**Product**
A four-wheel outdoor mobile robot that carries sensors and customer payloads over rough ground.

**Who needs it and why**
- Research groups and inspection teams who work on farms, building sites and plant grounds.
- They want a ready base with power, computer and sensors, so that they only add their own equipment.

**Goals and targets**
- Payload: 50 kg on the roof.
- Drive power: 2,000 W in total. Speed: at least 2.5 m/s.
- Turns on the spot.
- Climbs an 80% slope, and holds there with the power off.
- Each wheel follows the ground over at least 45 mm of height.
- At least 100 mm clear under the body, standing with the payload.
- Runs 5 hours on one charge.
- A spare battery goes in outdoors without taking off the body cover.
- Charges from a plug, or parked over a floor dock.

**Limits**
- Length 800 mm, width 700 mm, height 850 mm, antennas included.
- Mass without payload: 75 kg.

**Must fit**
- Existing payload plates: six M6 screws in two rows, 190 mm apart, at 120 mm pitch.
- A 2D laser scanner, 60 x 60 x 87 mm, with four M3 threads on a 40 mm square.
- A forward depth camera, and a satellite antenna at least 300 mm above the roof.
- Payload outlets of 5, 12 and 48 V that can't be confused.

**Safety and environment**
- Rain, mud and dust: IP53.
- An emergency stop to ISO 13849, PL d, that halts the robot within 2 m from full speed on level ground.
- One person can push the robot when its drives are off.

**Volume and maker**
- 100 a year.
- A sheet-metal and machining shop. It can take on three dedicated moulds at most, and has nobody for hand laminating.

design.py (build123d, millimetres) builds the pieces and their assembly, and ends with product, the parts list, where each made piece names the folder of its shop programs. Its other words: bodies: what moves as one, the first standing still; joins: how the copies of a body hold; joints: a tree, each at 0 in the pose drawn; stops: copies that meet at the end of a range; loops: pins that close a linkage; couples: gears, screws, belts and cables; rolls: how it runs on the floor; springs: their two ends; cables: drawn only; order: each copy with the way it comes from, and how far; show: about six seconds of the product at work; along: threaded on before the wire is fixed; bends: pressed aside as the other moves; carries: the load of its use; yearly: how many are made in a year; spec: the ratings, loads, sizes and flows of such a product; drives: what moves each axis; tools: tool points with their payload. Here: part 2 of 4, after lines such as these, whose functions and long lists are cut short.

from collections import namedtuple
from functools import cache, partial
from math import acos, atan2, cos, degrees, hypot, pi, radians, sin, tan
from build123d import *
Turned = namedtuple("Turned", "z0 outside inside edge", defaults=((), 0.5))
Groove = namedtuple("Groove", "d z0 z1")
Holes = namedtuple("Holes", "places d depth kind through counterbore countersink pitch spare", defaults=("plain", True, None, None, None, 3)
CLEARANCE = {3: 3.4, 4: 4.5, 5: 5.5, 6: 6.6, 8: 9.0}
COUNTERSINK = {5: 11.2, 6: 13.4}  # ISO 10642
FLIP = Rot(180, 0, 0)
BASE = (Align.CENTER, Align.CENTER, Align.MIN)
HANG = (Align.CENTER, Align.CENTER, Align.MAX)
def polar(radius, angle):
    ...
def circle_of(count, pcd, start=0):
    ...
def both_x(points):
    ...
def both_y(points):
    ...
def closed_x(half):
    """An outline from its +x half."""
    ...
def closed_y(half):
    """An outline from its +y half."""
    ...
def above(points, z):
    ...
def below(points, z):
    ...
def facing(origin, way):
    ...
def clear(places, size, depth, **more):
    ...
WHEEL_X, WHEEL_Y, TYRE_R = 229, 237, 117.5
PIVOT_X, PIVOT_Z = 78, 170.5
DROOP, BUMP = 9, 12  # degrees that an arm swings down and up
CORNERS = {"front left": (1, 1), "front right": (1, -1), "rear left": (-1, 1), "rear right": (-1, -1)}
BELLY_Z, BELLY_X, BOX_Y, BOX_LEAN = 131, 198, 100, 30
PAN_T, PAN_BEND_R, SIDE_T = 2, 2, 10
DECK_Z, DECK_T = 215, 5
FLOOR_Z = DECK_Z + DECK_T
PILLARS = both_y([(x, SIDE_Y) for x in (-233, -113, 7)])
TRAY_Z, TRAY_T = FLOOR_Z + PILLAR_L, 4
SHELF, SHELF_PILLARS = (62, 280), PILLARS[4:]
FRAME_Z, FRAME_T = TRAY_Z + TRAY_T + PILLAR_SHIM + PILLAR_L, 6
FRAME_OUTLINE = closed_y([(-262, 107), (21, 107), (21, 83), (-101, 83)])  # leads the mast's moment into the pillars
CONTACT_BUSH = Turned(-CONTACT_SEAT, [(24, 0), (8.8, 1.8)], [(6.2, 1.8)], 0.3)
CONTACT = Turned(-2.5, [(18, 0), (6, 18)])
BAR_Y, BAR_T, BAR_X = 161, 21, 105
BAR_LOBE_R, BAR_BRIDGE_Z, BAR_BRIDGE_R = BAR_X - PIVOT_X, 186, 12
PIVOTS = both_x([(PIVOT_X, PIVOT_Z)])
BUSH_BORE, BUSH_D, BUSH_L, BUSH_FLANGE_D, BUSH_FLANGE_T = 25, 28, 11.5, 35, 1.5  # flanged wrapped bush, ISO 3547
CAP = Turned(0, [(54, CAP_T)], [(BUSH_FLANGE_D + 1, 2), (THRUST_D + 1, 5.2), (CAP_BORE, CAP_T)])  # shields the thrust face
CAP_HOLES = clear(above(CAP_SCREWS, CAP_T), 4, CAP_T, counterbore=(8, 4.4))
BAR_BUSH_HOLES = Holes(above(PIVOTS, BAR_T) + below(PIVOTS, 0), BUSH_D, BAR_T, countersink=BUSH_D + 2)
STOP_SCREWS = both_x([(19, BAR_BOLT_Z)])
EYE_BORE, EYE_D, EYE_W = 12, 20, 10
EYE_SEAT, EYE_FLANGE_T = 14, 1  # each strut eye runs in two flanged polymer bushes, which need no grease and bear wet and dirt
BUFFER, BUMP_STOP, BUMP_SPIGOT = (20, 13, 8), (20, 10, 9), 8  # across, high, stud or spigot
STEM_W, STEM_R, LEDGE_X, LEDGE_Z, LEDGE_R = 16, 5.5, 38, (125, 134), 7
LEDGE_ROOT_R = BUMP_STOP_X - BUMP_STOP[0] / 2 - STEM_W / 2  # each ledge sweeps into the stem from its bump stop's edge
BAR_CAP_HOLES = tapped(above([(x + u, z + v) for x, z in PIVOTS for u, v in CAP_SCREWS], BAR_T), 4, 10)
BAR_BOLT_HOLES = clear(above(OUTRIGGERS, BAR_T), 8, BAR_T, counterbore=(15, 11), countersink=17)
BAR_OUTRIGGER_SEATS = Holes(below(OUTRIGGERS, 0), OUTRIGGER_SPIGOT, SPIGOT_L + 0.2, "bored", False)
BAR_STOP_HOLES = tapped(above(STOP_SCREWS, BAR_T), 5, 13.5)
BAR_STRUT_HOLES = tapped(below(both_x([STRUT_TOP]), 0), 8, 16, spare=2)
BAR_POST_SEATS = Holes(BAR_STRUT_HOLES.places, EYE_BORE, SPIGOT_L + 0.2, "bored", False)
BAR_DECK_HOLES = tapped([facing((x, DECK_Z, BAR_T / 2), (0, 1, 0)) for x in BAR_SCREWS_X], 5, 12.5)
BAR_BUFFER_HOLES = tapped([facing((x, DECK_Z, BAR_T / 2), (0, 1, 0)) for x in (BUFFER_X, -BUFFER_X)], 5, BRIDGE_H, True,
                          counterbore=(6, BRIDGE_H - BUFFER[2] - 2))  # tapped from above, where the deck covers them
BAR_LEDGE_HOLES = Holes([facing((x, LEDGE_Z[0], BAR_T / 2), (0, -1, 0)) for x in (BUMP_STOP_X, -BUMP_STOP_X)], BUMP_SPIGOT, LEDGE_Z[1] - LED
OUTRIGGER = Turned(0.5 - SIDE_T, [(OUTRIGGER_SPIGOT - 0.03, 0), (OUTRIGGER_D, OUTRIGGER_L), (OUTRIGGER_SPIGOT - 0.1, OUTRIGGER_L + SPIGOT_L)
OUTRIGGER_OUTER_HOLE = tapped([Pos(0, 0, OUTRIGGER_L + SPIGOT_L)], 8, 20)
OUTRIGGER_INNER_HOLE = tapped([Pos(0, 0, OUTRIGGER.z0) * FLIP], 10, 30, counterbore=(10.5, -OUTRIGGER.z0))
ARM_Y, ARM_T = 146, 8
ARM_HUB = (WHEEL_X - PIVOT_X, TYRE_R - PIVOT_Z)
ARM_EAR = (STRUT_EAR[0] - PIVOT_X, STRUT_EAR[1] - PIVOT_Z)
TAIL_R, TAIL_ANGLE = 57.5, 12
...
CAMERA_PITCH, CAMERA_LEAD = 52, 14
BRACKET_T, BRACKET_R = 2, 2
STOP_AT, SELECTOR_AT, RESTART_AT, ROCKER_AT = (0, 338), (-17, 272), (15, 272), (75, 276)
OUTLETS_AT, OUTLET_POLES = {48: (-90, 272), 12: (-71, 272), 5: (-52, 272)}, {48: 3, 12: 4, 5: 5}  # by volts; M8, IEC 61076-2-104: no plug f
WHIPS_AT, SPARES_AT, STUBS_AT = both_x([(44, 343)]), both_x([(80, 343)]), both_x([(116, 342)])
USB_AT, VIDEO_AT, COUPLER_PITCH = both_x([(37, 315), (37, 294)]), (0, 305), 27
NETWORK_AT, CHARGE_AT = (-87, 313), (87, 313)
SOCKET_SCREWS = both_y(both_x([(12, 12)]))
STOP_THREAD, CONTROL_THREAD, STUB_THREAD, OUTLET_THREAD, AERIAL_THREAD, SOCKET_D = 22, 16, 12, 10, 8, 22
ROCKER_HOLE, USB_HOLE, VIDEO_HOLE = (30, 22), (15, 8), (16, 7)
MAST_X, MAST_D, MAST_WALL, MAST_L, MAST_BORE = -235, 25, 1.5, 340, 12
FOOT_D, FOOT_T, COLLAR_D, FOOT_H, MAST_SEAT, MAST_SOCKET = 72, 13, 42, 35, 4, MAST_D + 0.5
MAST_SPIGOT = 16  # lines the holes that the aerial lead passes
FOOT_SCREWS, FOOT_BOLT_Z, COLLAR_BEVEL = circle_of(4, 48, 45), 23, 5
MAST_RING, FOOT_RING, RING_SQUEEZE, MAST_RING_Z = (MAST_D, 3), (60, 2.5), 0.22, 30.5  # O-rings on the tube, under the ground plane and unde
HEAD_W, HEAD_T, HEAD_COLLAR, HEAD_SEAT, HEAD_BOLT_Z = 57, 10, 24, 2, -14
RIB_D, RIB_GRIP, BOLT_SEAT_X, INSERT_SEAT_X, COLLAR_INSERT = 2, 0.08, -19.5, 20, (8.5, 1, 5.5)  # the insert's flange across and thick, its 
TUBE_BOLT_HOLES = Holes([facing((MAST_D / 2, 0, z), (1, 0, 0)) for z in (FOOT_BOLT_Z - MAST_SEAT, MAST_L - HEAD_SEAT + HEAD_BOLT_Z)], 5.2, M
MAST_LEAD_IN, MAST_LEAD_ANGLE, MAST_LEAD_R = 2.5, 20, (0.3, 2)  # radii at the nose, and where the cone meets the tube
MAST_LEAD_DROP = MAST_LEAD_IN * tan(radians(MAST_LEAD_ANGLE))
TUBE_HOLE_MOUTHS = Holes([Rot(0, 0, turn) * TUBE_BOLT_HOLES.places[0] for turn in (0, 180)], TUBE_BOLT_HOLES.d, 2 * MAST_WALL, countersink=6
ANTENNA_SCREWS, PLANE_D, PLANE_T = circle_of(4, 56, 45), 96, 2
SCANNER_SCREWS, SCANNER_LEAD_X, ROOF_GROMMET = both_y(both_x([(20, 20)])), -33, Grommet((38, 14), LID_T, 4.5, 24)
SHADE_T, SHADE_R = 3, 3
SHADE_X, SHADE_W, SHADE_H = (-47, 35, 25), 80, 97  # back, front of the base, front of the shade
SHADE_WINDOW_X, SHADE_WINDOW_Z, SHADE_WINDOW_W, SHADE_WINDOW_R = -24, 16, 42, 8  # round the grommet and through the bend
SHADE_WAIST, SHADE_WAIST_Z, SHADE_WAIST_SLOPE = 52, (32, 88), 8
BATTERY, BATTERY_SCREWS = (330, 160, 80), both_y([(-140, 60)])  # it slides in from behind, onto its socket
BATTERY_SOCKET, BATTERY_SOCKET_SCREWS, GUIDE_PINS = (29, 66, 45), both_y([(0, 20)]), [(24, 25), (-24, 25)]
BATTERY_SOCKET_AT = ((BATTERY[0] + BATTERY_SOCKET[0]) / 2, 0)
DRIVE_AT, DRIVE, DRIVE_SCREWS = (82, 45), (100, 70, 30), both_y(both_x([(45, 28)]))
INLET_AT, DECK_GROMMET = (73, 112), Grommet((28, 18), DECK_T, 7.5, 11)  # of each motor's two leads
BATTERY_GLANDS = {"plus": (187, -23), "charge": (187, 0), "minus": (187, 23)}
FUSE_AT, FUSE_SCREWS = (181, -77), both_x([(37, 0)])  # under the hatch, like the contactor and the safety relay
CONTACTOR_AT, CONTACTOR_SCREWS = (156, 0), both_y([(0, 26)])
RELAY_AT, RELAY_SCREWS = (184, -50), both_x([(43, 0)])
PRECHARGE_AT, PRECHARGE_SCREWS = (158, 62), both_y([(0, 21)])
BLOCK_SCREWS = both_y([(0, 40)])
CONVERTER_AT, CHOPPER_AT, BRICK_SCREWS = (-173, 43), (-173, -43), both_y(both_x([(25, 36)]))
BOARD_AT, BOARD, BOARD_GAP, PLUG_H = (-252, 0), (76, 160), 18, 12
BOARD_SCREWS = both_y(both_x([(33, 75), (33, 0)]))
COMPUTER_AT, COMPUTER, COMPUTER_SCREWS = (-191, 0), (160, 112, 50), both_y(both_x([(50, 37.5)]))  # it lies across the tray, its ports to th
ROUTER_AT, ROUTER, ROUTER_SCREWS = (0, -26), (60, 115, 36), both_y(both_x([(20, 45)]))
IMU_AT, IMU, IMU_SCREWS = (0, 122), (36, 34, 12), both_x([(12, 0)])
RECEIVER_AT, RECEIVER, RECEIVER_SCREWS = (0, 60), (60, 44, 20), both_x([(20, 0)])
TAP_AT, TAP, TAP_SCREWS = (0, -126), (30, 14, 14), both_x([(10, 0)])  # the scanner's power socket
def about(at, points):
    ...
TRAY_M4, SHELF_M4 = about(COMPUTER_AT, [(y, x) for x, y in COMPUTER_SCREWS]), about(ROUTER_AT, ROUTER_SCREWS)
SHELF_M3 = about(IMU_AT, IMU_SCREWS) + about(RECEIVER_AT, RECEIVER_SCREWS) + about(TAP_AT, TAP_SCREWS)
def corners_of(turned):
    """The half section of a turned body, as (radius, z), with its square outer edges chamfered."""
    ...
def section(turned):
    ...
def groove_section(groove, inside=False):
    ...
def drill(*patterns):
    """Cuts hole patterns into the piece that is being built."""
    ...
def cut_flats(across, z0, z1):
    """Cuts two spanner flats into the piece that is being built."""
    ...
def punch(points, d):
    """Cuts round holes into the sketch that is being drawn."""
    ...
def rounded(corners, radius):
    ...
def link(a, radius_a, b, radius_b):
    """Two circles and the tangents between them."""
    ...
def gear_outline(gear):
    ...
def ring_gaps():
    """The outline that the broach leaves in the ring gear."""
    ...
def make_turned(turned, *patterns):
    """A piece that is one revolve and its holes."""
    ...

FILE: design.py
def make_shelf():
    with BuildPart() as piece:
        with BuildSketch():
            RectangleRounded(*SHELF, 8)
            punch(SHELF_PILLARS, CLEARANCE[6])
            punch(SHELF_M4, CLEARANCE[4])
            punch(SHELF_M3, CLEARANCE[3])
        extrude(amount=TRAY_T)
    return piece.part


def make_roof_frame():
    with BuildPart() as piece:
        with BuildSketch():
            add(rounded(FRAME_OUTLINE, 8))
            punch_roof_holes()
        extrude(amount=FRAME_T)
    return piece.part


def make_charging_contact():
    return make_turned(CONTACT)


def make_contact_bush():
    return make_turned(CONTACT_BUSH)


# ================================================================ suspension


def bar_outline():
    """Two lobes for the pivots and, hanging from the bridge between them, a stem with a ledge for each bump stop."""
    inner_x, (low, high) = PIVOT_X - BAR_LOBE_R, LEDGE_Z
    at = lambda x, z: sketch.vertices().filter_by(lambda v: hypot(abs(v.X) - x, v.Y - z) < 0.1)
    with BuildSketch() as sketch:
        Polygon(*closed_x([(LEDGE_X, low), (LEDGE_X, high), (STEM_W / 2, high), (STEM_W / 2, BAR_BRIDGE_Z),
                           (inner_x, BAR_BRIDGE_Z), (inner_x, PIVOT_Z), (BAR_X, PIVOT_Z), (BAR_X, DECK_Z)]), align=None)
        with Locations(*PIVOTS):
            Circle(BAR_LOBE_R)
        fillet(at(inner_x, BAR_BRIDGE_Z), BAR_BRIDGE_R)
        fillet(at(STEM_W / 2, BAR_BRIDGE_Z), STEM_R)
        fillet(at(STEM_W / 2, high), LEDGE_ROOT_R)
        fillet(at(LEDGE_X, low), LEDGE_R)
        fillet(at(LEDGE_X, high), 1)
        fillet(at(BAR_X, DECK_Z), 2)
    return sketch.sketch


def make_pivot_bar():
    with BuildPart() as piece:
        extrude(bar_outline(), BAR_T)
        drill(BAR_BUSH_HOLES, BAR_CAP_HOLES, BAR_BOLT_HOLES, BAR_OUTRIGGER_SEATS, BAR_STOP_HOLES, BAR_STRUT_HOLES, BAR_POST_SEATS,
              BAR_DECK_HOLES, BAR_LEDGE_HOLES, BAR_BUFFER_HOLES)
    return piece.part


def make_outrigger():
    return make_turned(OUTRIGGER, OUTRIGGER_OUTER_HOLE, OUTRIGGER_INNER_HOLE)


def make_bearing_cap():
    return make_turned(CAP, CAP_HOLES)


def make_thrust_washer():
    return make_turned(THRUST_WASHER)


def make_stop_plate():
    """Each curved slot ends an arm's swing both ways."""
    with BuildPart() as piece:
        with BuildSketch() as plate:
            Polygon(*STOP_OUTLINE, align=None)
            bottom, shoulder, top = plate.vertices().group_by(Axis.Y)
            fillet(bottom, 15)
            fillet(shoulder.filter_by(lambda v: abs(v.X) > 30), 9)
            fillet([*top, *shoulder.filter_by(lambda v: abs(v.X) < 30)], 4)
            punch(STOP_SCREWS, CLEARANCE[5])
            play = degrees((STOP_SLOT - STOP_PIN) / 2 / TAIL_R)
            track = Edge.make_circle(TAIL_R, Plane(PIVOTS[0]), 180 + TAIL_ANGLE - DROOP + play, 180 + TAIL_ANGLE + BUMP - play)
            for arc in (track, track.mirror(Plane.YZ)):
                SlotArc(arc, STOP_SLOT, mode=Mode.SUBTRACT)
        extrude(amount=STOP_T)
    return piece.part


def make_arm():
    with BuildPart() as piece:
        with BuildSketch() as plate:
            add(link((0, 0), ARM_PIVOT_R, ARM_HUB, ARM_HUB_R))
            add(link(ARM_HUB, ARM_HUB_R, ARM_EAR, ARM_EAR_R))
            add(link((0, 0), ARM_TAIL_R[0], ARM_TAIL, ARM_TAIL_R[1]))
            fillet(plate.vertices().filter_by(lambda v: -ARM_PIVOT_R <= v.X < 0), 8)
        extrude(amount=ARM_T)
        drill(Holes(above([ARM_HUB], ARM_T), HUB_PILOT, ARM_T), ARM_PIN_HOLE, ARM_HUB_HOLES, ARM_EAR_HOLE, ARM_TAIL_HOLE, ARM_CLIP_HOLES)
    return piece.part


def make_pivot_pin():
    with BuildPart() as piece:
        revolve(section(PIVOT_PIN), Axis.Z)
        for relief in PIN_RELIEFS:
            revolve(groove_section(relief), Axis.Z, mode=Mode.SUBTRACT)
        cut_flats(*PIN_FLATS)
        with Locations((0, 0, PIVOT_PIN.outside[-1][1])):
            Cone(0, PIN_CENTRE / 2, PIN_CENTRE / 2, align=HANG, mode=Mode.SUBTRACT)
    return piece.part


def make_stop_post():
    with BuildPart() as piece:
        revolve(section(STOP_POST), Axis.Z)
        revolve(groove_section(STOP_POST_RELIEF), Axis.Z, mode=Mode.SUBTRACT)
        cut_flats(*STOP_POST_FLATS)
        drill(STOP_POST_HOLE)
    return piece.part


def make_upper_strut_post():
    return make_turned(UPPER_POST)


def make_strut_stay():
    return make_turned(STAY, STAY_SOCKET)


def make_lower_strut_post():
    with BuildPart() as piece:
        revolve(section(LOWER_POST), Axis.Z)
        revolve(groove_section(LOWER_POST_RELIEF), Axis.Z, mode=Mode.SUBTRACT)
        cut_flats(*LOWER_POST_FLATS)
        drill(LOWER_POST_HOLE)
    return piece.part


# ================================================================ hub motor


def lead_slots():
    with BuildSketch() as sketch:
        for angle in LEAD_ANGLES:
            with Locations(polar(sum(LEAD_R) / 2, angle)):
                SlotCenterToCenter(LEAD_R[1] - LEAD_R[0], LEAD_SLOT[0], rotation=angle)
    return sketch.sketch


def make_axle():
    """The fixed flange: it carries the main bearing and the brake, is the lip seal's track, and lets the leads out."""
    with BuildPart() as piece:
        revolve(section(AXLE), Axis.Z)
        extrude(Pos(0, 0, PILOT_Z) * lead_slots(), -LEAD_SLOT[1], mode=Mode.SUBTRACT)
        drill(AXLE_ARM_HOLES, AXLE_TIE_HOLES, AXLE_LEAD_HOLES, AXLE_BRAKE_HOLES, AXLE_SOCKET_HOLES, AXLE_GUIDE_HOLES)
    return piece.part


def make_stator_housing():
    return make_turned(HOUSING, HOUSING_TIE_HOLES, HOUSING_GUIDE_HOLES, HOUSING_KEY_HOLE, HOUSING_PIN_SEATS, HOUSING_PIN_HOLES)


def make_rotor_shaft():
    with BuildPart() as piece:
        revolve(section(ROTOR_SHAFT), Axis.Z)
        with Locations((BRAKE_FLAT + 2, 0, SHAFT_FLAT_Z[0])):  # drives the brake's hub
            Box(4, 20, SHAFT_FLAT_Z[1] - SHAFT_FLAT_Z[0], align=BASE, mode=Mode.SUBTRACT)
        drill(SHAFT_SUN_HOLE, SHAFT_PIN_HOLE)
    return piece.part


def make_sun_pinion():
    with BuildPart() as piece:
        revolve(section(SUN_BLANK), Axis.Z)
        extrude(Pos(0, 0, SUN_BLANK.z0) * gear_outline(SUN), SUN_Z[1] - SUN_BLANK.z0, dir=(0, 0, 1), mode=Mode.INTERSECT)
        drill(SUN_PIN_HOLE)
    return piece.part


def make_planet():
    with BuildPart() as piece:
        revolve(section(PLANET_BLANK), Axis.Z)
        extrude(Pos(0, 0, GEAR_Z[0]) * gear_outline(PLANET), GEAR_Z[1] - GEAR_Z[0], dir=(0, 0, 1), mode=Mode.INTERSECT)
    return piece.part


def make_planet_pin():
    return make_turned(PLANET_PIN)


def make_carrier():
    return make_turned(CARRIER, CARRIER_PIN_SEATS, CARRIER_PIN_HOLES, CARRIER_STUB_HOLE)


def make_ring_gear():
    with BuildPart() as piece:
        revolve(section(RING_BLANK), Axis.Z)
        for groove in RING_GROOVES:
            revolve(groove_section(groove), Axis.Z, mode=Mode.SUBTRACT)
        drill(RING_HOLES)
        with BuildSketch(Plane.XY.offset(GEAR_Z[0] - 1)):
            Polygon(*ring_gaps(), align=None)
        extrude(amount=GEAR_Z[1] - GEAR_Z[0] + 2, mode=Mode.SUBTRACT)
    return piece.part


def make_drum():
    with BuildPart() as piece:
        revolve(section(DRUM), Axis.Z)
        revolve(groove_section(DRUM_GROOVE, inside=True), Axis.Z, mode=Mode.SUBTRACT)
        drill(DRUM_HOLES)
    return piece.part


def make_end_cover():
    with BuildPart() as piece:
        revolve(section(END_COVER), Axis.Z)
        revolve(groove_section(COVER_GROOVE, inside=True), Axis.Z, mode=Mode.SUBTRACT)
        drill(COVER_CASE_HOLES, COVER_WHEEL_HOLES, COVER_GREASE_PORT)
    return piece.part

def make_hall_board():
    """Fitted parts down, so that the notch for the stator's socket lies at +30 degrees here."""
    with BuildPart() as piece:
        with BuildSketch() as board:
            Circle(HALL_D / 2)
            with Locations(polar(HALL_D / 2, -LEAD_ANGLES[0])):
                RectangleRounded(*HALL_NOTCH, 1, rotation=-LEAD_ANGLES[0], mode=Mode.SUBTRACT)
            punch([(0, 0)], HALL_BORE)
            punch(HALL_SCREWS, 3.2)
        extrude(amount=BOARD_T)
    return piece.part


def make_power_board():
    with BuildPart() as piece:
        with BuildSketch():
            RectangleRounded(*BOARD, 3)
            punch(BOARD_SCREWS, 3.2)
        extrude(amount=BOARD_T)
    return piece.part


# ================================================================ wheel


def crown(radius, shoulder, half_width):
    """A section from the axis out to an arched crown."""
    with BuildSketch() as sketch:
        with BuildLine():
            ThreePointArc((shoulder, half_width), (radius, 0), (shoulder, -half_width))
            Polyline((shoulder, -half_width), (0, -half_width), (0, half_width), (shoulder, half_width))
        make_face()
    return sketch.sketch


def carcass_section():
    """The tyre without its lugs, solid to the axis, with a seat for a disc on each side."""
    with BuildSketch(Plane.XZ) as sketch:
        add(crown(CARCASS_R, CARCASS_SHOULDER, SIDEWALL_Z))
        fillet(sketch.vertices().group_by(Axis.X)[-1], SHOULDER_R)
        for side in (1, -1):
            seat = [(0, BEAD_Z), (DISC_D / 2 + 0.5, BEAD_Z), (DISC_D / 2 + 3, SIDEWALL_Z), (0, SIDEWALL_Z)]
            Polygon(*[(r, side * z) for r, z in seat][::side], align=None, mode=Mode.SUBTRACT)
    return sketch.sketch


@cache
def tread():
    """The tyre's outside. Each lug runs from a shoulder forward to just past the middle, and widens toward its root."""
    with BuildPart() as pair:
        for side, angle in ((1, 0), (-1, 180 / LUGS)):
            with BuildSketch(Plane(polar(TYRE_R + 0.5, angle), x_dir=polar(1, angle + 90), z_dir=polar(1, angle))):
                Polygon(*[(along, side * across) for along, across in LUG][::-side], align=None)
            extrude(amount=-LUG_DEPTH, taper=-LUG_DRAFT)
    with BuildPart() as piece:
        with PolarLocations(0, LUGS):
            add(pair.part)
        with BuildSketch(Plane.XZ):
            with BuildLine():
                ThreePointArc((LUG_END_R, -LUG_END_Z), (TYRE_R, 0), (LUG_END_R, LUG_END_Z))
                Polyline((LUG_END_R, LUG_END_Z), (LUG_ROOT_R, LUG_END_Z + 4), (LUG_ROOT_R, -LUG_END_Z - 4), (LUG_END_R, -LUG_END_Z))
            make_face()
        revolve(axis=Axis.Z, mode=Mode.INTERSECT)
        revolve(carcass_section(), Axis.Z)
    return piece.part


def tyre_room():
    """The section of the carcass's inside, solid to the axis."""
    with BuildSketch(Plane.XZ) as sketch:
        add(crown(CARCASS_R - TYRE_WALL, CORE_SHOULDER, BEAD_Z - TYRE_WALL))
        fillet(sketch.vertices().group_by(Axis.X)[-1], SHOULDER_R)
        Rectangle(BEAD_D / 2, 2 * BEAD_Z, align=(Align.MIN, Align.CENTER))
        for side in (1, -1):  # the beads, drawn unsqueezed
            bead = [(BEAD_D / 2, BEAD_Z), (BEAD_D / 2, BEAD_Z - BEAD_T), (RIM_D / 2 + 2, BEAD_Z - BEAD_T), (RIM_D / 2 + 2 + BEAD_T, BEAD_Z)]
            Polygon(*[(r, side * z) for r, z in bead][::side], align=None, mode=Mode.SUBTRACT)
    return sketch.sketch


def make_tyre_core():  # a soft ring that is folded into the tyre, and slides over the rim dry
    with BuildPart() as piece:
        revolve(tyre_room(), Axis.Z)
        Cylinder(RIM_D / 2, 2 * BEAD_Z, mode=Mode.SUBTRACT)
    return piece.part


def make_tyre():
    with BuildPart() as piece:
        add(tread())
        revolve(tyre_room(), Axis.Z, mode=Mode.SUBTRACT)
    return piece.part


def make_rim():
    with BuildPart() as piece:
        revolve(section(RIM), Axis.Z)
        revolve(groove_section(RIM_RECESS, inside=True), Axis.Z, mode=Mode.SUBTRACT)
        drill(RIM_OUTER_HOLES, RIM_INNER_HOLES)
    return piece.part


def make_wheel_hub():
    return make_turned(WHEEL_HUB, HUB_BOLT_HOLES, HUB_SCREW_HOLES)


def make_wheel_cover():
    with BuildPart() as piece:
        with BuildSketch():
            Circle(DISC_D / 2)
            punch(BEAD_SCREWS + HUB_SCREWS, CLEARANCE[4])
            punch(WHEEL_BOLTS, CLEARANCE[5])
        extrude(amount=DISC_T)
    return piece.part


def make_bead_ring():
    with BuildPart() as piece:
        with BuildSketch():
            Circle(DISC_D / 2)
            punch([(0, 0)], RIM_BORE)
            punch(BEAD_SCREWS, CLEARANCE[4])
        extrude(amount=BEAD_RING_T)
    return piece.part


# ================================================================ shell and lids


def hull(inset):
    """The wedge-nosed body before its wheel wells are cut."""
    nose_z = ROOF_Z - (NOSE_X - BROW_X) * tan(radians(BROW_ANGLE))
    chin_x = NOSE_X - (CHIN_Z - SHELL_Z) * tan(radians(CHIN_ANGLE))
    with BuildPart() as piece:
        with BuildSketch(Plane.XZ) as side:
            Polygon((REAR_X, SHELL_Z), (chin_x, SHELL_Z), (NOSE_X, CHIN_Z), (NOSE_X, nose_z), (BROW_X, ROOF_Z), (REAR_X, ROOF_Z), align=None)
            if inset:
                offset(amount=-inset, kind=Kind.INTERSECTION)
            fillet(side.vertices().filter_by(lambda v: abs(v.X - BROW_X) < 5), BROW_R - inset)
            fillet(side.vertices().filter_by(lambda v: abs(v.Y - CHIN_Z) < 5), CHIN_R - inset)
        extrude(amount=SHELL_Y + 20, both=True)
        with BuildSketch() as plan:
            tip_y = SHELL_Y - (NOSE_X + 20 - CHEEK_X) * tan(radians(CHEEK_ANGLE))
            Polygon(*closed_y([(REAR_X - 20, SHELL_Y), (CHEEK_X, SHELL_Y), (NOSE_X + 20, tip_y)]), align=None)
            if inset:
                offset(amount=-inset, kind=Kind.INTERSECTION)
            fillet(plan.vertices().filter_by(lambda v: abs(v.X - CHEEK_X) < 5), CHEEK_R - inset)
        extrude(amount=ROOF_Z + 20, mode=Mode.INTERSECT)
        fillet(piece.edges().filter_by(Axis.Z).group_by(Axis.X)[0], REAR_CORNER_R - inset)
        upper = piece.edges().filter_by(lambda e: e.bounding_box().min.Z > nose_z - 8)
        fillet(upper.filter_by(lambda e: abs(e.center().Y) > BOX_Y or e.center().X < REAR_X + 10), SHOULDER_BLEND - inset)
        nose = [edge for face in piece.faces() if face.normal_at().X > 0.9 for edge in face.edges()]
        fillet([e for e in nose if sum(map(e.is_same, nose)) == 1 and e.bounding_box().max.Z > SHELL_Z + 10], NOSE_BLEND - inset)
    return piece.part


def front_well_outline(grow):
    rake = lambda z: FRONT_WELL_X + (z - FLOOR_Z) * tan(radians(FRONT_WELL_RAKE))
    with BuildSketch() as sketch:
        Polygon((rake(FLOOR_Z - 20), FLOOR_Z - 20), (NOSE_X + 80, FLOOR_Z - 20), (NOSE_X + 80, FRONT_WELL_Z), (rake(FRONT_WELL_Z), FRONT_WELL_Z), align=None)
        if grow:
            offset(amount=grow, kind=Kind.INTERSECTION)
        fillet(sketch.vertices().group_by(Axis.Y)[-1].sort_by(Axis.X)[0], FRONT_WELL_R + grow)
    return sketch.sketch


def rear_well_outline(grow):
    with BuildSketch() as sketch:
        with Locations(REAR_WELL_AT):
            Circle(REAR_WELL_R + grow)
            Rectangle(200, 2 * (REAR_WELL_R + grow), align=(Align.MAX, Align.CENTER))
        with Locations((REAR_WELL_AT[0], FLOOR_Z - 20)):
            Rectangle(600, 400, align=(Align.CENTER, Align.MAX), mode=Mode.SUBTRACT)
    return sketch.sketch


def well(outline, wall_y, lean, blend, grow):
    """The room of a left wheel well: its inner wall leans out, and blends into its arch."""
    with BuildPart() as piece:
        extrude(Plane.XZ.offset(-BOX_Y) * outline, 150, dir=(0, 1, 0))
        split(bisect_by=Plane((0, wall_y, FLOOR_Z), z_dir=(0, *polar(1, -lean))).offset(-grow), keep=Keep.TOP)
        arch = piece.faces().sort_by(Axis.Y)[0].edges()
        fillet(arch.filter_by(lambda e: e.center().Z > FLOOR_Z and REAR_X - 90 < e.center().X < NOSE_X + 60), blend + grow)
    return piece.part


def seat(lid, grow):
    """The room that a lid is sunk into."""
    with BuildPart() as piece:
        with BuildSketch(Pos(0, 0, -grow / lid.frame.z_axis.direction.Z) * lid.frame):
            add(rounded(lid.corners, lid.radius))
            offset(amount=SEAT_PLAY + grow)
        extrude(amount=20, dir=(0, 0, 1))
        fillet(piece.faces().sort_by(lid.frame.z_axis)[0].edges(), SEAT_R + 0.75 * grow)  # the melt gathers a little round this edge
    return piece.part


def gutter(side, grow):
    """It begins at the roof's edge, below the floor of the seat, and falls out through the rim."""
    x, y = ROOF.corners[0]
    corner = ROOF.frame * Pos(x + ROOF.radius, side * (abs(y) - ROOF.radius), -GUTTER_SUNK) * Rot(0, 0, side * 135)
    with BuildPart() as piece:
        with BuildSketch(corner * Pos(ROOF.radius, 0) * Rot(0, GUTTER_FALL, 0) * Plane.YZ.offset(-grow).location):
            with Locations((0, 10)):
                SlotOverall(20 + 2 * grow, GUTTER_W + 2 * grow, rotation=90)
        extrude(amount=REAR_CORNER_R)
    return piece.part


def creases(part):
    """The edges at which two faces meet without a blend."""
    faces = {}
    for face in part.faces():
        for edge in face.edges():
            faces.setdefault(edge, []).append(face)
    return [e for e, pair in faces.items() if len(pair) == 2 and pair[0].normal_at(e @ 0.5).get_angle(pair[1].normal_at(e @ 0.5)) > 3]


@cache
def skin(inset=0):
    """The shell as one solid; inset by the wall it is the room inside."""
    wells = [well(front_well_outline(inset), FRONT_WELL_Y, FRONT_WELL_LEAN, FRONT_WELL_BLEND, inset),
             well(rear_well_outline(inset), REAR_WELL_Y, REAR_WELL_LEAN, REAR_WELL_BLEND, inset)]
    with BuildPart() as piece:
        add(hull(inset))
        add(wells + [left.mirror(Plane.XZ) for left in wells], mode=Mode.SUBTRACT)
        fillet(creases(piece.part), SHELL_EDGE - inset)
        add([seat(lid, inset) for lid in (ROOF, HATCH)], mode=Mode.SUBTRACT)
        add([gutter(side, inset) for side in (1, -1)], mode=Mode.SUBTRACT)
    return piece.part


NOSE_FRAME = Plane((NOSE_X, 0, CAMERA_Z), x_dir=(0, 1, 0), z_dir=(1, 0, 0)).location


def insert_holes(lid):
    return Holes([lid.frame * place for place in above(lid.screws, 0)], lid.nut[0], SHELL_WALL)


def camera_outline(grow):
    with BuildSketch() as sketch:
        SlotOverall(CAMERA[0] + 2 * grow, CAMERA[1] + 2 * grow)
    return sketch.sketch


def make_shell():
    with BuildPart() as piece:
        add(skin())
        add(skin(SHELL_WALL), mode=Mode.SUBTRACT)
        extrude(NOSE_FRAME * camera_outline(GASKET_GAP), SHELL_WALL + 3, both=True, mode=Mode.SUBTRACT)
        for lid in (ROOF, HATCH, PANEL, SILL):
            extrude(lid.frame * rounded(lid.window, lid.window_radius), SHELL_WALL + 1, both=True, mode=Mode.SUBTRACT)
            drill(insert_holes(lid))
    return piece.part


def lid_outline(lid):
    with BuildSketch() as sketch:
        add(rounded(lid.corners, lid.radius))
        punch(lid.screws, LID_HOLE)
    return sketch.sketch


def make_gasket(lid):
    with BuildPart() as piece:
        with BuildSketch():
            add(lid_outline(lid))
            add(rounded(lid.window, lid.window_radius), mode=Mode.SUBTRACT)
            punch(lid.screws, lid.nut[1])
        extrude(amount=GASKET_T)
    return piece.part


def make_roof_gasket():
    return make_gasket(ROOF)


def make_hatch_gasket():
    return make_gasket(HATCH)


def make_panel_gasket():
    return make_gasket(PANEL)


def make_sill_gasket():
    return make_gasket(SILL)


def make_camera_gasket():
    with BuildPart() as piece:
        with BuildSketch():
            add(camera_outline(GASKET_T))
            add(camera_outline(0), mode=Mode.SUBTRACT)
        extrude(amount=CAMERA_GASKET_W)
    return piece.part


def punch_roof_holes():
    punch(PILLARS, CLEARANCE[6])  # over the payload threads M6
    punch(about((MAST_X, 0), FOOT_SCREWS), CLEARANCE[4])
    punch([(MAST_X, 0)], MAST_SPIGOT + 0.6)


def make_roof_plate():
    with BuildPart() as piece:
        with BuildSketch():
            add(lid_outline(ROOF))
            punch_roof_holes()
            punch(SCANNER_SCREWS, CLEARANCE[3])
            with Locations((SCANNER_LEAD_X, 0)):
                SlotOverall(*ROOF_GROMMET.slot, rotation=90, mode=Mode.SUBTRACT)
        extrude(amount=LID_T)
    return piece.part


def make_hatch():
    with BuildPart() as piece:
        extrude(lid_outline(HATCH), LID_T)
    return piece.part


COUPLER_SCREWS = [point for at in (*USB_AT, VIDEO_AT, *WHIPS_AT, *SPARES_AT) for point in about(at, both_x([(COUPLER_PITCH / 2, 0)]))]
FLANGE_SCREWS = about(NETWORK_AT, SOCKET_SCREWS) + about(CHARGE_AT, SOCKET_SCREWS)


def make_rear_panel():
    with BuildPart() as piece:
        with BuildSketch():
            add(lid_outline(PANEL))
            punch([STOP_AT, NETWORK_AT, CHARGE_AT], STOP_THREAD + 0.5)  # IEC 60947-5-1: 22.3 to 22.7
            punch([SELECTOR_AT, RESTART_AT], CONTROL_THREAD + 0.3)  # 16.2 to 16.4
            punch(OUTLETS_AT.values(), OUTLET_THREAD + 0.4)
            punch(WHIPS_AT + SPARES_AT, AERIAL_THREAD + 0.4)
            punch(STUBS_AT, STUB_THREAD + 0.4)
            punch(COUPLER_SCREWS + FLANGE_SCREWS, CLEARANCE[3])
            for points, size in ((USB_AT, USB_HOLE), ([VIDEO_AT], VIDEO_HOLE), ([ROCKER_AT], ROCKER_HOLE)):
                with Locations(*points):
                    RectangleRounded(*size, 1, mode=Mode.SUBTRACT)
        extrude(amount=LID_T)
    return piece.part


def make_badge():
    with BuildPart() as piece:
        with BuildSketch():
            SlotOverall(*BADGE[:2])
        extrude(amount=BADGE[2])
    return piece.part


def make_badge_tape():
    with BuildPart() as piece:
        with BuildSketch():
            SlotOverall(*(side - 2 * TAPE_INSET for side in BADGE[:2]))
        extrude(amount=TAPE_T)
    return piece.part


def bent_strip(outside, inside, bend_r, thickness):
    """The section of a bracket, from the corners of its two faces."""
    with BuildSketch(Plane.XZ) as sketch:
        Polygon(*outside, *reversed(inside), align=None)
        for corners, radius in ((inside, bend_r), (outside, bend_r + thickness)):
            fillet(sketch.vertices().filter_by(lambda v: any(hypot(v.X - x, v.Y - z) < 0.01 for x, z in corners[1:-1])), radius)
    return sketch.sketch


CAMERA_BACK = NOSE_X - CAMERA[2]
CAMERA_BACK_FRAME = facing((CAMERA_BACK - BRACKET_T, 0, CAMERA_Z), (-1, 0, 0))
CAMERA_BACK_SCREWS = [facing((CAMERA_BACK - BRACKET_T, s * CAMERA_PITCH / 2, CAMERA_Z), (-1, 0, 0)) for s in (1, -1)]


def make_camera_bracket():
    (heel, foot_width), (width, neck, top) = CAMERA_FOOT, CAMERA_HEAD
    outside = [(heel, FLOOR_Z), (CAMERA_BACK, FLOOR_Z), (CAMERA_BACK, top)]
    inside = [(heel, FLOOR_Z + BRACKET_T), (CAMERA_BACK - BRACKET_T, FLOOR_Z + BRACKET_T), (CAMERA_BACK - BRACKET_T, top)]
    with BuildPart() as piece:
        extrude(bent_strip(outside, inside, BRACKET_R, BRACKET_T), width / 2, both=True)
        with Locations(*above(both_y([(CAMERA_BACK, (width + foot_width) / 4)]), neck)):  # room for the fans
            Box(2 * (CAMERA_BACK - heel), (width - foot_width) / 2, neck - FLOOR_Z, align=HANG, mode=Mode.SUBTRACT)
        drill(clear(above(CAMERA_SCREWS, FLOOR_Z + BRACKET_T), 4, BRACKET_T), clear(CAMERA_BACK_SCREWS, 3, BRACKET_T),
              Holes([CAMERA_BACK_FRAME], CAMERA_LEAD, BRACKET_T))
    return piece.part


# ================================================================ mast and scanner bracket


def shade_waist(side):
    """One of the two notches in the bracket's back, as (y, z)."""
    low, high = SHADE_WAIST_Z
    return [(side * y, z) for y, z in ((SHADE_W / 2, low), (SHADE_W / 2, high), (SHADE_WAIST / 2, high - SHADE_WAIST_SLOPE), (SHADE_WAIST / 2, low + SHADE_WAIST_SLOPE))]


def make_scanner_bracket():
    back, base, shade = SHADE_X
    outside = [(shade, SHADE_H), (back, SHADE_H), (back, 0), (base, 0)]
    inside = [(shade, SHADE_H - SHADE_T), (back + SHADE_T, SHADE_H - SHADE_T), (back + SHADE_T, SHADE_T), (base, SHADE_T)]
    with BuildPart() as piece:
        extrude(bent_strip(outside, inside, SHADE_R, SHADE_T), SHADE_W / 2, both=True)
        with BuildSketch(Plane.YZ.offset(back)):
            for side in (1, -1):
                Polygon(*shade_waist(side)[::side], align=None)
        extrude(amount=SHADE_T, mode=Mode.SUBTRACT)
        with BuildSketch():
            add(rounded(closed_y([(back - 2 * SHADE_WINDOW_R, SHADE_WINDOW_W / 2), (SHADE_WINDOW_X, SHADE_WINDOW_W / 2)]), SHADE_WINDOW_R))
        extrude(amount=SHADE_WINDOW_Z, mode=Mode.SUBTRACT)
        drill(clear(above(SCANNER_SCREWS, SHADE_T), 3, SHADE_T))
    return piece.part


def tube_grip(z0, z1, bolt_z):
    """Gives the collar that is being built its crush ribs, and its holes for the cross bolt and the insert."""
    with Locations(*circle_of(6, MAST_D + RIB_D - RIB_GRIP, 30)):
        add(make_turned(Turned(z0, [(RIB_D, z1)], (), 0.7)))
    front, back = (facing((x, 0, bolt_z), (x, 0, 0)) for x in (INSERT_SEAT_X, BOLT_SEAT_X))
    drill(Holes([front], CLEARANCE[5], COLLAR_D, counterbore=(INSERT_HOLE[5], COLLAR_INSERT[2] + 0.5)),
          Holes([front * Pos(0, 0, 2)], COLLAR_INSERT[0] + 0.5, 2), Holes([back * Pos(0, 0, 2)], 10.5, 2))


def ring_groove(ring):
    """Depth and width of an O-ring's groove, which it fills to four fifths."""
    return (1 - RING_SQUEEZE) * ring[1], 1.25 * ring[1]


def face_groove(ring, place):
    depth, width = ring_groove(ring)
    with BuildSketch(place) as sketch:
        Circle((ring[0] + ring[1] + width) / 2)
        punch([(0, 0)], ring[0] + ring[1] - width)
    extrude(sketch.sketch, -depth, mode=Mode.SUBTRACT)


def make_mast_foot():
    outside = [(MAST_SPIGOT, 0), (FOOT_D, FOOT_T), (COLLAR_D, FOOT_H - COLLAR_BEVEL), (COLLAR_D, FOOT_H, COLLAR_D - 2 * COLLAR_BEVEL)]
    depth, width = ring_groove(MAST_RING)
    with BuildPart() as piece:
        revolve(section(Turned(-LID_T - FRAME_T, outside, [(MAST_BORE, MAST_SEAT), (MAST_SOCKET, FOOT_H)], 1)), Axis.Z)
        revolve(groove_section(Groove(MAST_D + 2 * depth, MAST_RING_Z - width / 2, MAST_RING_Z + width / 2), inside=True), Axis.Z, mode=Mode.SUBTRACT)
        face_groove(FOOT_RING, FLIP)
        tube_grip(MAST_SEAT - 1, MAST_RING_Z - width / 2 - 0.2, FOOT_BOLT_Z)
        drill(Holes(below(FOOT_SCREWS, 0), INSERT_HOLE[4], 10))
    return piece.part


def make_mast_head():
    top = HEAD_T + PLANE_T - 0.2
    outside = [(COLLAR_D - 2 * COLLAR_BEVEL, COLLAR_BEVEL - HEAD_COLLAR, COLLAR_D), (COLLAR_D, HEAD_T), (MAST_SPIGOT, top)]
    with BuildPart() as piece:
        revolve(section(Turned(-HEAD_COLLAR, outside, [(MAST_SOCKET, HEAD_SEAT), (MAST_BORE, top)], 1)), Axis.Z)
        with BuildSketch():
            RectangleRounded(HEAD_W, HEAD_W, 2)
            punch([(0, 0)], COLLAR_D - 2)
        extrude(amount=HEAD_T)
        face_groove(MAST_RING, Pos(0, 0, HEAD_T))
        tube_grip(1.5 - HEAD_COLLAR, HEAD_SEAT + 1, HEAD_BOLT_Z)
        drill(clear(below(ANTENNA_SCREWS, 0), 3, HEAD_T, counterbore=(6.5, 4)))
    return piece.part


def make_mast_tube():
    with BuildPart() as piece:
        with BuildSketch():
            Circle(MAST_D / 2)
            punch([(0, 0)], MAST_D - 2 * MAST_WALL)
        extrude(amount=MAST_L)
        end = piece.faces().sort_by(Axis.Z)[0]
        chamfer(end.outer_wire().edges(), MAST_LEAD_DROP, MAST_LEAD_IN, reference=end)
        for k, radius in enumerate(MAST_LEAD_R):
            cone = piece.faces().filter_by(GeomType.CONE)[0]
            fillet(cone.edges().filter_by(GeomType.CIRCLE).sort_by(Axis.Z)[k], radius)
        drill(TUBE_BOLT_HOLES, TUBE_HOLE_MOUTHS)
    return piece.part


def make_ground_plane():
    with BuildPart() as piece:
        with BuildSketch():
            Circle(PLANE_D / 2)
            punch([(0, 0)], MAST_SPIGOT + 0.6)
            punch(ANTENNA_SCREWS, CLEARANCE[3])
        extrude(amount=PLANE_T)
    return piece.part


# ================================================================ bought parts

CAP_HEAD = {3: (5.5, 3, 2.5), 4: (7, 4, 3), 5: (8.5, 5, 4), 6: (10, 6, 5), 8: (13, 8, 6)}  # across, high, key
BUTTON_HEAD = {3: (5.7, 1.65, 2), 4: (7.6, 2.2, 2.5), 5: (9.5, 2.75, 3), 6: (10.5, 3.3, 4), 8: (14, 4.4, 5), 10: (17.5, 5.5, 6)}
STUD_L = 25


def hexagon(across, z0, z1, mode=Mode.ADD):
    with BuildSketch(Plane.XY.offset(z0)) as sketch:
        RegularPolygon(across / 2, 6, major_radius=False)
    extrude(sketch.sketch, z1 - z0, mode=mode)


def rod(d, z0, z1, at=((0, 0),), mode=Mode.ADD):
    with Locations(*above(at, z0)):
        Cylinder(d / 2, z1 - z0, align=BASE, mode=mode)


def block(size, z0, z1, at=((0, 0),), radius=0, mode=Mode.ADD):
    with BuildSketch(Plane.XY.offset(z0)) as sketch:
        with Locations(*at):
            RectangleRounded(*size[:2], radius) if radius else Rectangle(*size[:2])
    extrude(sketch.sketch, z1 - z0, mode=mode)


def make_cap_screw(d, length):
    across, high, key = CAP_HEAD[d]
    with BuildPart() as piece:
        revolve(section(Turned(-length, [(d, 0), (across, high)], (), 0.3)), Axis.Z)
        hexagon(key, 0.45 * high, high, Mode.SUBTRACT)
    return piece.part


def make_button_screw(d, length):
    across, high, key = BUTTON_HEAD[d]
    with BuildPart() as piece:
        with BuildSketch(Plane.XZ):
            with BuildLine():
                Polyline((0.6 * key, high), (0, high), (0, -length), (d / 2, -length), (d / 2, 0), (across / 2, 0), (across / 2, 0.15 * high))
                RadiusArc((across / 2, 0.15 * high), (0.6 * key, high), -0.6 * across)
            make_face()
        revolve(axis=Axis.Z)
        hexagon(key, 0.4 * high, high, Mode.SUBTRACT)
    return piece.part


def make_countersunk_screw(d, length):
    with BuildPart() as piece:
        rod(d, -length, 0)
        Cone(0, COUNTERSINK[d] / 2, COUNTERSINK[d] / 2, align=HANG)
        hexagon(d - 2, -0.4 * d, 0, Mode.SUBTRACT)
    return piece.part


def make_hexagon_bolt(d, length, across=8, high=3.5):
    with BuildPart() as piece:
        rod(d, -length, 0)
        hexagon(across, 0, high)
    return piece.part


def make_shoulder_screw():
    with BuildPart() as piece:
        revolve(section(Turned(-STOP_SHOULDER - STOP_THREAD_L, [(6, -STOP_SHOULDER), (STOP_PIN - 0.03, 0), (13, 5.5)], (), 0.3)), Axis.Z)
        hexagon(4, 2.2, 5.5, Mode.SUBTRACT)
    return piece.part


def make_nut(d, across, high):
    with BuildPart() as piece:
        hexagon(across, 0, high)
        rod(d, 0, high, mode=Mode.SUBTRACT)
    return piece.part


def make_sleeve(bore, d, z1, z0=0):
    """A washer, shim, spacer or insert."""
    with BuildPart() as piece:
        rod(d, z0, z1)
        rod(bore, z0, z1, mode=Mode.SUBTRACT)
    return piece.part


KNURL_GRIP = 0.08  # what is drawn of an insert's knurl; the rest is melted into the plastic


def make_insert(d, length):
    return make_sleeve(d, INSERT_HOLE[d] + KNURL_GRIP, 0, -length)


def make_headed_insert(d, head_d, head_t, length):
    return make_turned(Turned(-length, [(INSERT_HOLE[d] + KNURL_GRIP, 0), (head_d, head_t)], [(d, head_t)], 0.2))


WELL_NUT_THREAD, WELL_NUT_CORE = (-9, -15), 6


def make_well_nut():
    """Drawn up: its sleeve bulges behind the wall."""
    (hole, head), (near, far) = WELL_NUT, WELL_NUT_THREAD
    outside = [(hole, near + 0.5), (hole + 1, -SHELL_WALL), (hole + 0.1, 0), (head, GASKET_GAP)]
    return make_turned(Turned(far - 2.5, outside, [(0, far - 1), (4.2, far), (WELL_NUT_CORE, near), (4.2, GASKET_GAP)], 0.3))


def make_retaining_ring(groove, width, gap):
    with BuildPart() as piece:
        rod(groove.d - 0.1, groove.z0 + 0.05, groove.z1 - 0.05)
        rod(groove.d - 2 * width, groove.z0, groove.z1, mode=Mode.SUBTRACT)
        block((groove.d, gap), groove.z0, groove.z1, [(groove.d / 2, 0)], mode=Mode.SUBTRACT)
    return piece.part


def make_lip_seal(bore, d, width):
    """Its dust lip faces the arm."""
    lip = bore - 0.08
    with BuildPart() as piece:
        with BuildSketch(Plane.XZ):
            outline = [(lip, 0.3), (bore + 3, 0), (d, 0), (d, width), (d - 3, width), (d - 3, 2), (bore + 5, 2), (bore + 5, 7), (bore + 1.5, 7), (lip, 5.8),
                       (lip, 5.2), (bore + 2, 2.5), (lip, 0.9)]
            Polygon(*[(across / 2, z) for across, z in outline], align=None)
        revolve(axis=Axis.Z)
    return piece.part


def make_buffer():
    return make_turned(Turned(-BUFFER[2], [(5, 0), BUFFER[:2]]))


def make_bump_stop():
    return make_turned(Turned(-BUMP_STOP[2], [(BUMP_SPIGOT + 0.08, 0), BUMP_STOP[:2]]))


def make_strut_bush():
    return make_turned(Turned(0.1 - EYE_W / 2, [(EYE_SEAT + 0.05, 0), (EYE_D, EYE_FLANGE_T)], [(EYE_BORE, EYE_FLANGE_T)], 0.2))


def make_cable_clip():
    with BuildPart() as piece:
        block(CLIP, 0, CLIP[2], radius=4)
        with Locations(*[facing((0, y, CLIP[2] / 2), (1, 0, 0)) for y in (CLIP_PITCH / 2, -CLIP_PITCH / 2)]):
            Cylinder(DECK_GROMMET.bore / 2 + 0.05, CLIP[0], mode=Mode.SUBTRACT)
        rod(CLEARANCE[4], 0, CLIP[2], CLIP_SCREWS, Mode.SUBTRACT)
    return piece.part


def make_stud():
    return make_turned(Turned(0, [(6, STUD_L)]))


def make_dowel(d, length):
    return make_turned(Turned(0, [(d, length)], (), d / 10))


def make_spring_pin():
    return make_turned(Turned(0, [(CROSS_PIN[0] + 0.05, CROSS_PIN[1])], [(1.85, CROSS_PIN[1])], 0.3))


def make_pivot_bush():
    return make_turned(Turned(-BUSH_L + BUSH_FLANGE_T, [(BUSH_D + 0.05, 0), (BUSH_FLANGE_D, BUSH_FLANGE_T)], [(BUSH_BORE, BUSH_FLANGE_T)], 0.3))


def make_grommet(grommet):
    """Drawn unsqueezed."""
    with BuildPart() as piece:
        for grow, z0, z1 in ((3, -1.5, 0), (1, 0, grommet.plate), (3, grommet.plate, grommet.plate + 1.5)):
            with BuildSketch(Plane.XY.offset(z0)):
                SlotOverall(*(side + grow for side in grommet.slot))
                punch(both_x([(grommet.pitch / 2, 0)]), grommet.bore + 0.1)
            extrude(amount=z1 - z0)
    return piece.part


def make_o_ring(bore, cord):
    with BuildPart() as piece:
        Torus((bore + cord) / 2, cord / 2)
    return piece.part


def make_inner_ring(bore, d, width):
    land, track = bore + 0.32 * (d - bore), bore + 0.22 * (d - bore)
    return make_turned(Turned(0, [(land, 0.3 * width), (track, 0.7 * width), (land, width)], [(bore, width)], 0.3))


def make_outer_ring(bore, d, width):
    """With its balls and seals."""
    lip, balls, race = bore + 0.32 * (d - bore) + 0.2, bore + 0.22 * (d - bore) + 0.04, bore + 0.66 * (d - bore)
    inside = [(race, 0.3), (lip, 0.3 * width + 0.02), (balls, 0.7 * width - 0.02), (lip, width - 0.3), (race, width)]
    return make_turned(Turned(0, [(d, width)], inside, 0.3))


def make_gland():
    with BuildPart() as piece:
        revolve(section(Turned(-8, [(12, 5.5), (16.7, 17), (13, 22)], (), 1)), Axis.Z)
        hexagon(15, 0, 3.5)
        rod(7, -8, 22, mode=Mode.SUBTRACT)
    return piece.part


HUB_SOCKET = (-9, 2, 8)  # where its shank, its flange and its front thread end
ELBOW_H, ELBOW_L = 12.5, 16


def make_hub_socket():
    shank, flange, front = HUB_SOCKET
    with BuildPart() as piece:
        revolve(section(Turned(shank, [(HUB_SOCKET_THREAD[0], 0), (15, flange), (ELBOW_THREAD[0], front)], [(0, flange), (9, front)], 0.3)), Axis.Z)
        cut_flats(13, 0.8, flange)
    return piece.part

def make_elbow():
    """The lead is moulded in; a collar that turns on it draws it onto the socket."""
    _, flange, front = HUB_SOCKET
    with BuildPart() as piece:
        revolve(section(Turned(flange, [(14.5, flange + 4), (13, flange + 4.5), (14.5, ELBOW_H + 6)], [(ELBOW_THREAD[0], front + 0.5), (0, ELBOW_H + 6)], 0.5)), Axis.Z)
        with Locations(facing((-6.2, 0, ELBOW_H), (-1, 0, 0))):
            Cone(5.5, 4.75, ELBOW_L - 6.2, align=BASE)
        rod(12.5, front + 1, ELBOW_H + 5.5, [(-1.5, 0)])
    return piece.part


def make_stator_socket():
    """The phase and thermistor leads end in it, and the stator's pins enter it as the housing goes home."""
    angle, thick = WINDING_EAR
    with BuildPart() as piece:
        with BuildSketch():
            SlotArc(Edge.make_circle(WINDING_R, Plane.XY, -angle, angle), 7)
            punch(WINDING_SCREWS, CLEARANCE[3])
        extrude(amount=thick)
        block(WINDING_SOCKET, 0, WINDING_SOCKET[2], [(WINDING_R, 0)], 1)
        block([side + 0.3 for side in WINDING_PLUG], WINDING_SOCKET[2] - WINDING_PLUG[2] - 0.5, WINDING_SOCKET[2], [(WINDING_R, 0)], mode=Mode.SUBTRACT)
    return piece.part


def make_stator():
    with BuildPart() as piece:
        rod(STATOR_D - 0.05, *STACK_Z)
        rod(STATOR_BORE, *STACK_Z, mode=Mode.SUBTRACT)
        block((2 * KEY_DEPTH + 0.6, HOUSING_KEY_HOLE.d + 0.1), *STACK_Z, [(STATOR_D / 2, 0)], mode=Mode.SUBTRACT)
        with BuildSketch(Plane.XY.offset(STATOR_Z[0])):
            with PolarLocations(30.5, 12):
                RectangleRounded(10, 12.5, 3)
        extrude(amount=STATOR_Z[1] - STATOR_Z[0])
        with BuildSketch(Plane.XY.offset(STATOR_Z[0] + 2)):  # the pin header on the end winding
            with Locations(polar(WINDING_R, LEAD_ANGLES[0])):
                RectangleRounded(*WINDING_PLUG[:2], 1, rotation=LEAD_ANGLES[0])
        extrude(amount=PILOT_Z + WINDING_SOCKET[2] - WINDING_PLUG[2] - STATOR_Z[0] - 2)
    return piece.part


def make_rotor():
    with BuildPart() as piece:
        rod(ROTOR_D, *ROTOR_Z)
        rod(ROTOR_BORE, *ROTOR_Z, mode=Mode.SUBTRACT)
        with BuildSketch(Plane.XY.offset(ROTOR_Z[0])):
            with PolarLocations(ROTOR_D / 2, ROTOR_POLES):
                Rectangle(5, 1.5)
        extrude(amount=ROTOR_Z[1] - ROTOR_Z[0], mode=Mode.SUBTRACT)
    return piece.part


def make_read_head():
    with BuildPart() as piece:
        block(READ_HEAD, HALL_Z - READ_HEAD[2], HALL_Z, [((CODE_RING_D + READ_HEAD[0]) / 2 + READ_GAP, 0)], 0.5)
    return piece.part


def make_brake():
    with BuildPart() as piece:
        revolve(section(Turned(0, [(BRAKE_D, BRAKE_H)], [(24.4, 2.7), (40.4, 5.3), (24.4, BRAKE_H)], 0.3)), Axis.Z)
        drill(clear(above(BRAKE_SCREWS, BRAKE_H), 3, BRAKE_H, counterbore=(6, 3.5)), Holes(above(HALL_SCREWS, BRAKE_H), 3, 8))
    return piece.part


def make_brake_disc():
    with BuildPart() as piece:
        revolve(section(Turned(0.5, [(24, 3), (40, 5), (24, BRAKE_H - 0.5)], [(BRAKE_BORE, BRAKE_H - 0.5)], 0.3)), Axis.Z)
        block((2, 6), 0.5, BRAKE_H - 0.5, [(BRAKE_FLAT + 1.03, 0)])
    return piece.part


def make_strut_tube():
    with BuildPart() as piece:
        Cylinder(EYE_D / 2, EYE_W)
        with BuildSketch(Plane.XY):
            Polygon(*corners_along_x(Turned(8, [(EYE_W - 1, STACK_AT - 3), (STRUT_TUBE, STRUT_TUBE_L)],
                                            [(0, STACK_AT), (STACK_D + 0.4, STRUT_TUBE_L - 14), (STRUT_ROD + 0.1, STRUT_TUBE_L)], 1)), align=None)
        revolve(axis=Axis.X)
        Cylinder(EYE_SEAT / 2, EYE_W, mode=Mode.SUBTRACT)
    return piece.part


def make_strut_rod():
    piston = STACK_AT + STACK_L - STRUT_L
    with BuildPart() as piece:
        Cylinder(EYE_D / 2, EYE_W)
        with BuildSketch(Plane.XY):
            Polygon(*corners_along_x(Turned(piston, [(STACK_D + 0.3, piston + PISTON_L), (STRUT_ROD, -29), (15, -13), (EYE_W - 1, -8)])), align=None)
        revolve(axis=Axis.X)
        Cylinder(EYE_SEAT / 2, EYE_W, mode=Mode.SUBTRACT)
    return piece.part


def corners_along_x(turned):
    return [(z, r) for r, z in corners_of(turned)][::-1]


SOCKET_STUDS = {name: (x - BATTERY_SOCKET_AT[0], y) for name, (x, y) in BATTERY_GLANDS.items()}
# A unit's ports: which end, across that end, and how high.
COMPUTER_PORTS = {"usb 1": (-1, 21, 14), "usb 2": (1, 21, 14), "usb 3": (-1, 21, 26), "usb 4": (1, 21, 26), "video": (1, 21, 38),
                  "network": (1, 1, 14), "on": (1, 1, 26), "router": (-1, -19, 38), "scanner": (-1, -39, 38), "camera": (1, -19, 26),
                  "can": (1, -39, 14), "power": (1, -19, 14), "imu": (1, -39, 38), "receiver": (1, -39, 26)}
ROUTER_PORTS = {"network": (-1, -24, 26), "power": (-1, 33, 14)}
ROUTER_AERIALS = [(x, y) for y in (-48, 48) for x in (-22, -8)]
IMU_PORTS, RECEIVER_PORTS = {"data": (-1, 0, 6)}, {"data": (-1, -4, 14)}
RECEIVER_AERIAL = (22, 10)
DRIVE_SOCKETS = {"phases": (11, 22), "sensors": (-11, 22), "supply": (0, -2), "logic": (0, -22), "can 1": (26, -22), "can 2": (-26, -22)}
DRIVE_PLUGS, PLUG_NOSE, DRIVE_PLUG_H = {"phases": (15, 7), "sensors": (12, 5)}, 6, 20  # their noses differ, so that the phases' plug doesn't fit the sensors' socket
PORT, SOCKET_H = 2, 8


def case(size, ports, screws, thread):
    """A unit's case, with a socket for each lead on its ends, and threads underneath."""
    block(size, 0, size[2], radius=3)
    for end, y, z in ports.values():
        with Locations((end * size[0] / 2, y, z)):
            Box(2 * PORT, 13, 8)
    drill(Holes(below(screws, 0), thread, 9))


def make_battery():
    """Its runners slide between the side plates."""
    with BuildPart() as piece:
        with BuildSketch(Plane.XY.offset(40)):
            with Locations((-BATTERY[0] / 2, 0)):
                RectangleRounded(70, 110, 16)
                RectangleRounded(50, 90, 6, mode=Mode.SUBTRACT)
        extrude(amount=12)
        block((BATTERY[0] - 10, 2 * (BOX_Y - SIDE_T) - 1), 0, 12, radius=12)
        case(BATTERY, {}, BATTERY_SCREWS, 5)
        drill(Holes([facing((BATTERY[0] / 2, y, z), (1, 0, 0)) for y, z in GUIDE_PINS], 8.5, 17))
    return piece.part


def make_battery_socket():
    with BuildPart() as piece:
        block(BATTERY_SOCKET, 0, BATTERY_SOCKET[2] - 4, radius=2)
        rod(10, BATTERY_SOCKET[2] - 4, BATTERY_SOCKET[2], SOCKET_STUDS.values())
        with Locations(*[facing((-BATTERY_SOCKET[0] / 2, y, z), (-1, 0, 0)) for y, z in GUIDE_PINS]):
            Cone(4, 3, 15, align=BASE)
        drill(Holes(below(BATTERY_SOCKET_SCREWS, 0), 5, 10))
    return piece.part


def make_scanner_socket():
    with BuildPart() as piece:
        case(TAP, {}, TAP_SCREWS, 3)
    return piece.part


def make_computer():
    with BuildPart() as piece:
        case(COMPUTER, COMPUTER_PORTS, COMPUTER_SCREWS, 4)
        block((6, COMPUTER[1]), COMPUTER[2] - 5, COMPUTER[2], [(10 * k, 0) for k in range(-7, 8)], mode=Mode.SUBTRACT)
    return piece.part


def make_router():
    with BuildPart() as piece:
        case(ROUTER, ROUTER_PORTS, ROUTER_SCREWS, 4)
        rod(7, ROUTER[2], ROUTER[2] + 4, ROUTER_AERIALS)
    return piece.part


def make_inertial_unit():
    with BuildPart() as piece:
        case(IMU, IMU_PORTS, IMU_SCREWS, 3)
    return piece.part


def make_receiver():
    with BuildPart() as piece:
        case(RECEIVER, RECEIVER_PORTS, RECEIVER_SCREWS, 3)
        rod(7, RECEIVER[2], RECEIVER[2] + 4, [RECEIVER_AERIAL])
    return piece.part


FOOT_PLATE = 3


def footed(size, screws):
    """The base plate of a unit that is screwed down from above."""
    block(size, 0, FOOT_PLATE, radius=3)
    rod(CLEARANCE[4], 0, FOOT_PLATE, screws, Mode.SUBTRACT)


def make_servo_drive():
    with BuildPart() as piece:
        footed(DRIVE, DRIVE_SCREWS)
        block((DRIVE[0] - 22, DRIVE[1] - 2), FOOT_PLATE, DRIVE[2], radius=2)
        block((18, 10), DRIVE[2], DRIVE[2] + SOCKET_H, list(DRIVE_SOCKETS.values()))
        for kind, nose in DRIVE_PLUGS.items():
            block(nose, DRIVE[2] + SOCKET_H - PLUG_NOSE - 0.5, DRIVE[2] + SOCKET_H, [DRIVE_SOCKETS[kind]], 2, Mode.SUBTRACT)
    return piece.part


def make_drive_plug(kind):
    with BuildPart() as piece:
        block([side + 0.04 for side in DRIVE_PLUGS[kind]], -PLUG_NOSE, 0, radius=2.02)
        block((18, 10), 0, DRIVE_PLUG_H, radius=2)
    return piece.part


FUSE_STUDS, FUSE_H = {name: (10 * k - 25, 0) for k, name in enumerate(("out", "precharge", "service", "in", "charge out", "charge in"))}, 24
CONTACTOR_STUDS, CONTACTOR_H = {"in": (4, -10), "out": (4, 10), "coil": (-12, 0)}, 50
RELAY_STUDS, RELAY_H = {"drives": (-33, -6), "supply": (-33, 6), "brakes": (-8, 6), "selector": (21, -6), "restart": (21, 6), "stop": (32, -6), "coil": (32, 6)}, 50
PRECHARGE_STUDS, PRECHARGE_H = {"in": (14, -8), "out": (-10, 8), "relay": (10, 8), "coil": (-14, -8)}, 28
BLOCK_STUDS, BLOCK_H = {"plus": (12, -6), "minus": (12, 8), "service": (0, -12), "charge": (0, -28), "precharge": (0, 28), "chopper": (-12, 0),
                        **{corner: (12 * sx, 27 * sy) for corner, (sx, sy) in CORNERS.items()}}, 36
CONVERTER_STUDS, CHOPPER_STUDS, BRICK_H = {"in": (-12, 15), "computer": (12, 19), "fans": (-12, -20), "router": (12, -20)}, {"rail": (12, 20)}, 36
FAN_STUD = (-26, 0)


def make_fuse_holder():
    with BuildPart() as piece:
        footed((84, 24), FUSE_SCREWS)
        block((62, 22), FOOT_PLATE, FUSE_H - 4, radius=3)
        rod(8, FUSE_H - 4, FUSE_H, list(FUSE_STUDS.values()))
    return piece.part


def make_contactor():
    with BuildPart() as piece:
        footed((22, 62), CONTACTOR_SCREWS)
        rod(40, 0, CONTACTOR_H - 6)
        rod(8, CONTACTOR_H - 6, CONTACTOR_H, list(CONTACTOR_STUDS.values()))
    return piece.part


def make_distribution_block():
    with BuildPart() as piece:
        footed((44, 92), BLOCK_SCREWS)
        block((42, 68), FOOT_PLATE, BLOCK_H - 3, radius=2)
        rod(8, BLOCK_H - 3, BLOCK_H, list(BLOCK_STUDS.values()))
    return piece.part


def make_safety_relay():
    with BuildPart() as piece:
        footed((96, 24), RELAY_SCREWS)
        block((76, 22.5), FOOT_PLATE, RELAY_H - 4, radius=1)
        block((8, 5), RELAY_H - 4, RELAY_H, RELAY_STUDS.values())
    return piece.part


def make_precharge_unit():
    with BuildPart() as piece:
        footed((40, 52), PRECHARGE_SCREWS)
        block((38, 32), FOOT_PLATE, PRECHARGE_H - 4, radius=2)
        block((8, 8), PRECHARGE_H - 4, PRECHARGE_H, PRECHARGE_STUDS.values())
    return piece.part


def make_brick(studs):
    """A potted unit that gives its heat to the deck."""
    with BuildPart() as piece:
        footed((66, 82), BRICK_SCREWS)
        block((64, 62), FOOT_PLATE, BRICK_H - 5, radius=2)
        block((12, 10), BRICK_H - 5, BRICK_H, studs.values())
    return piece.part
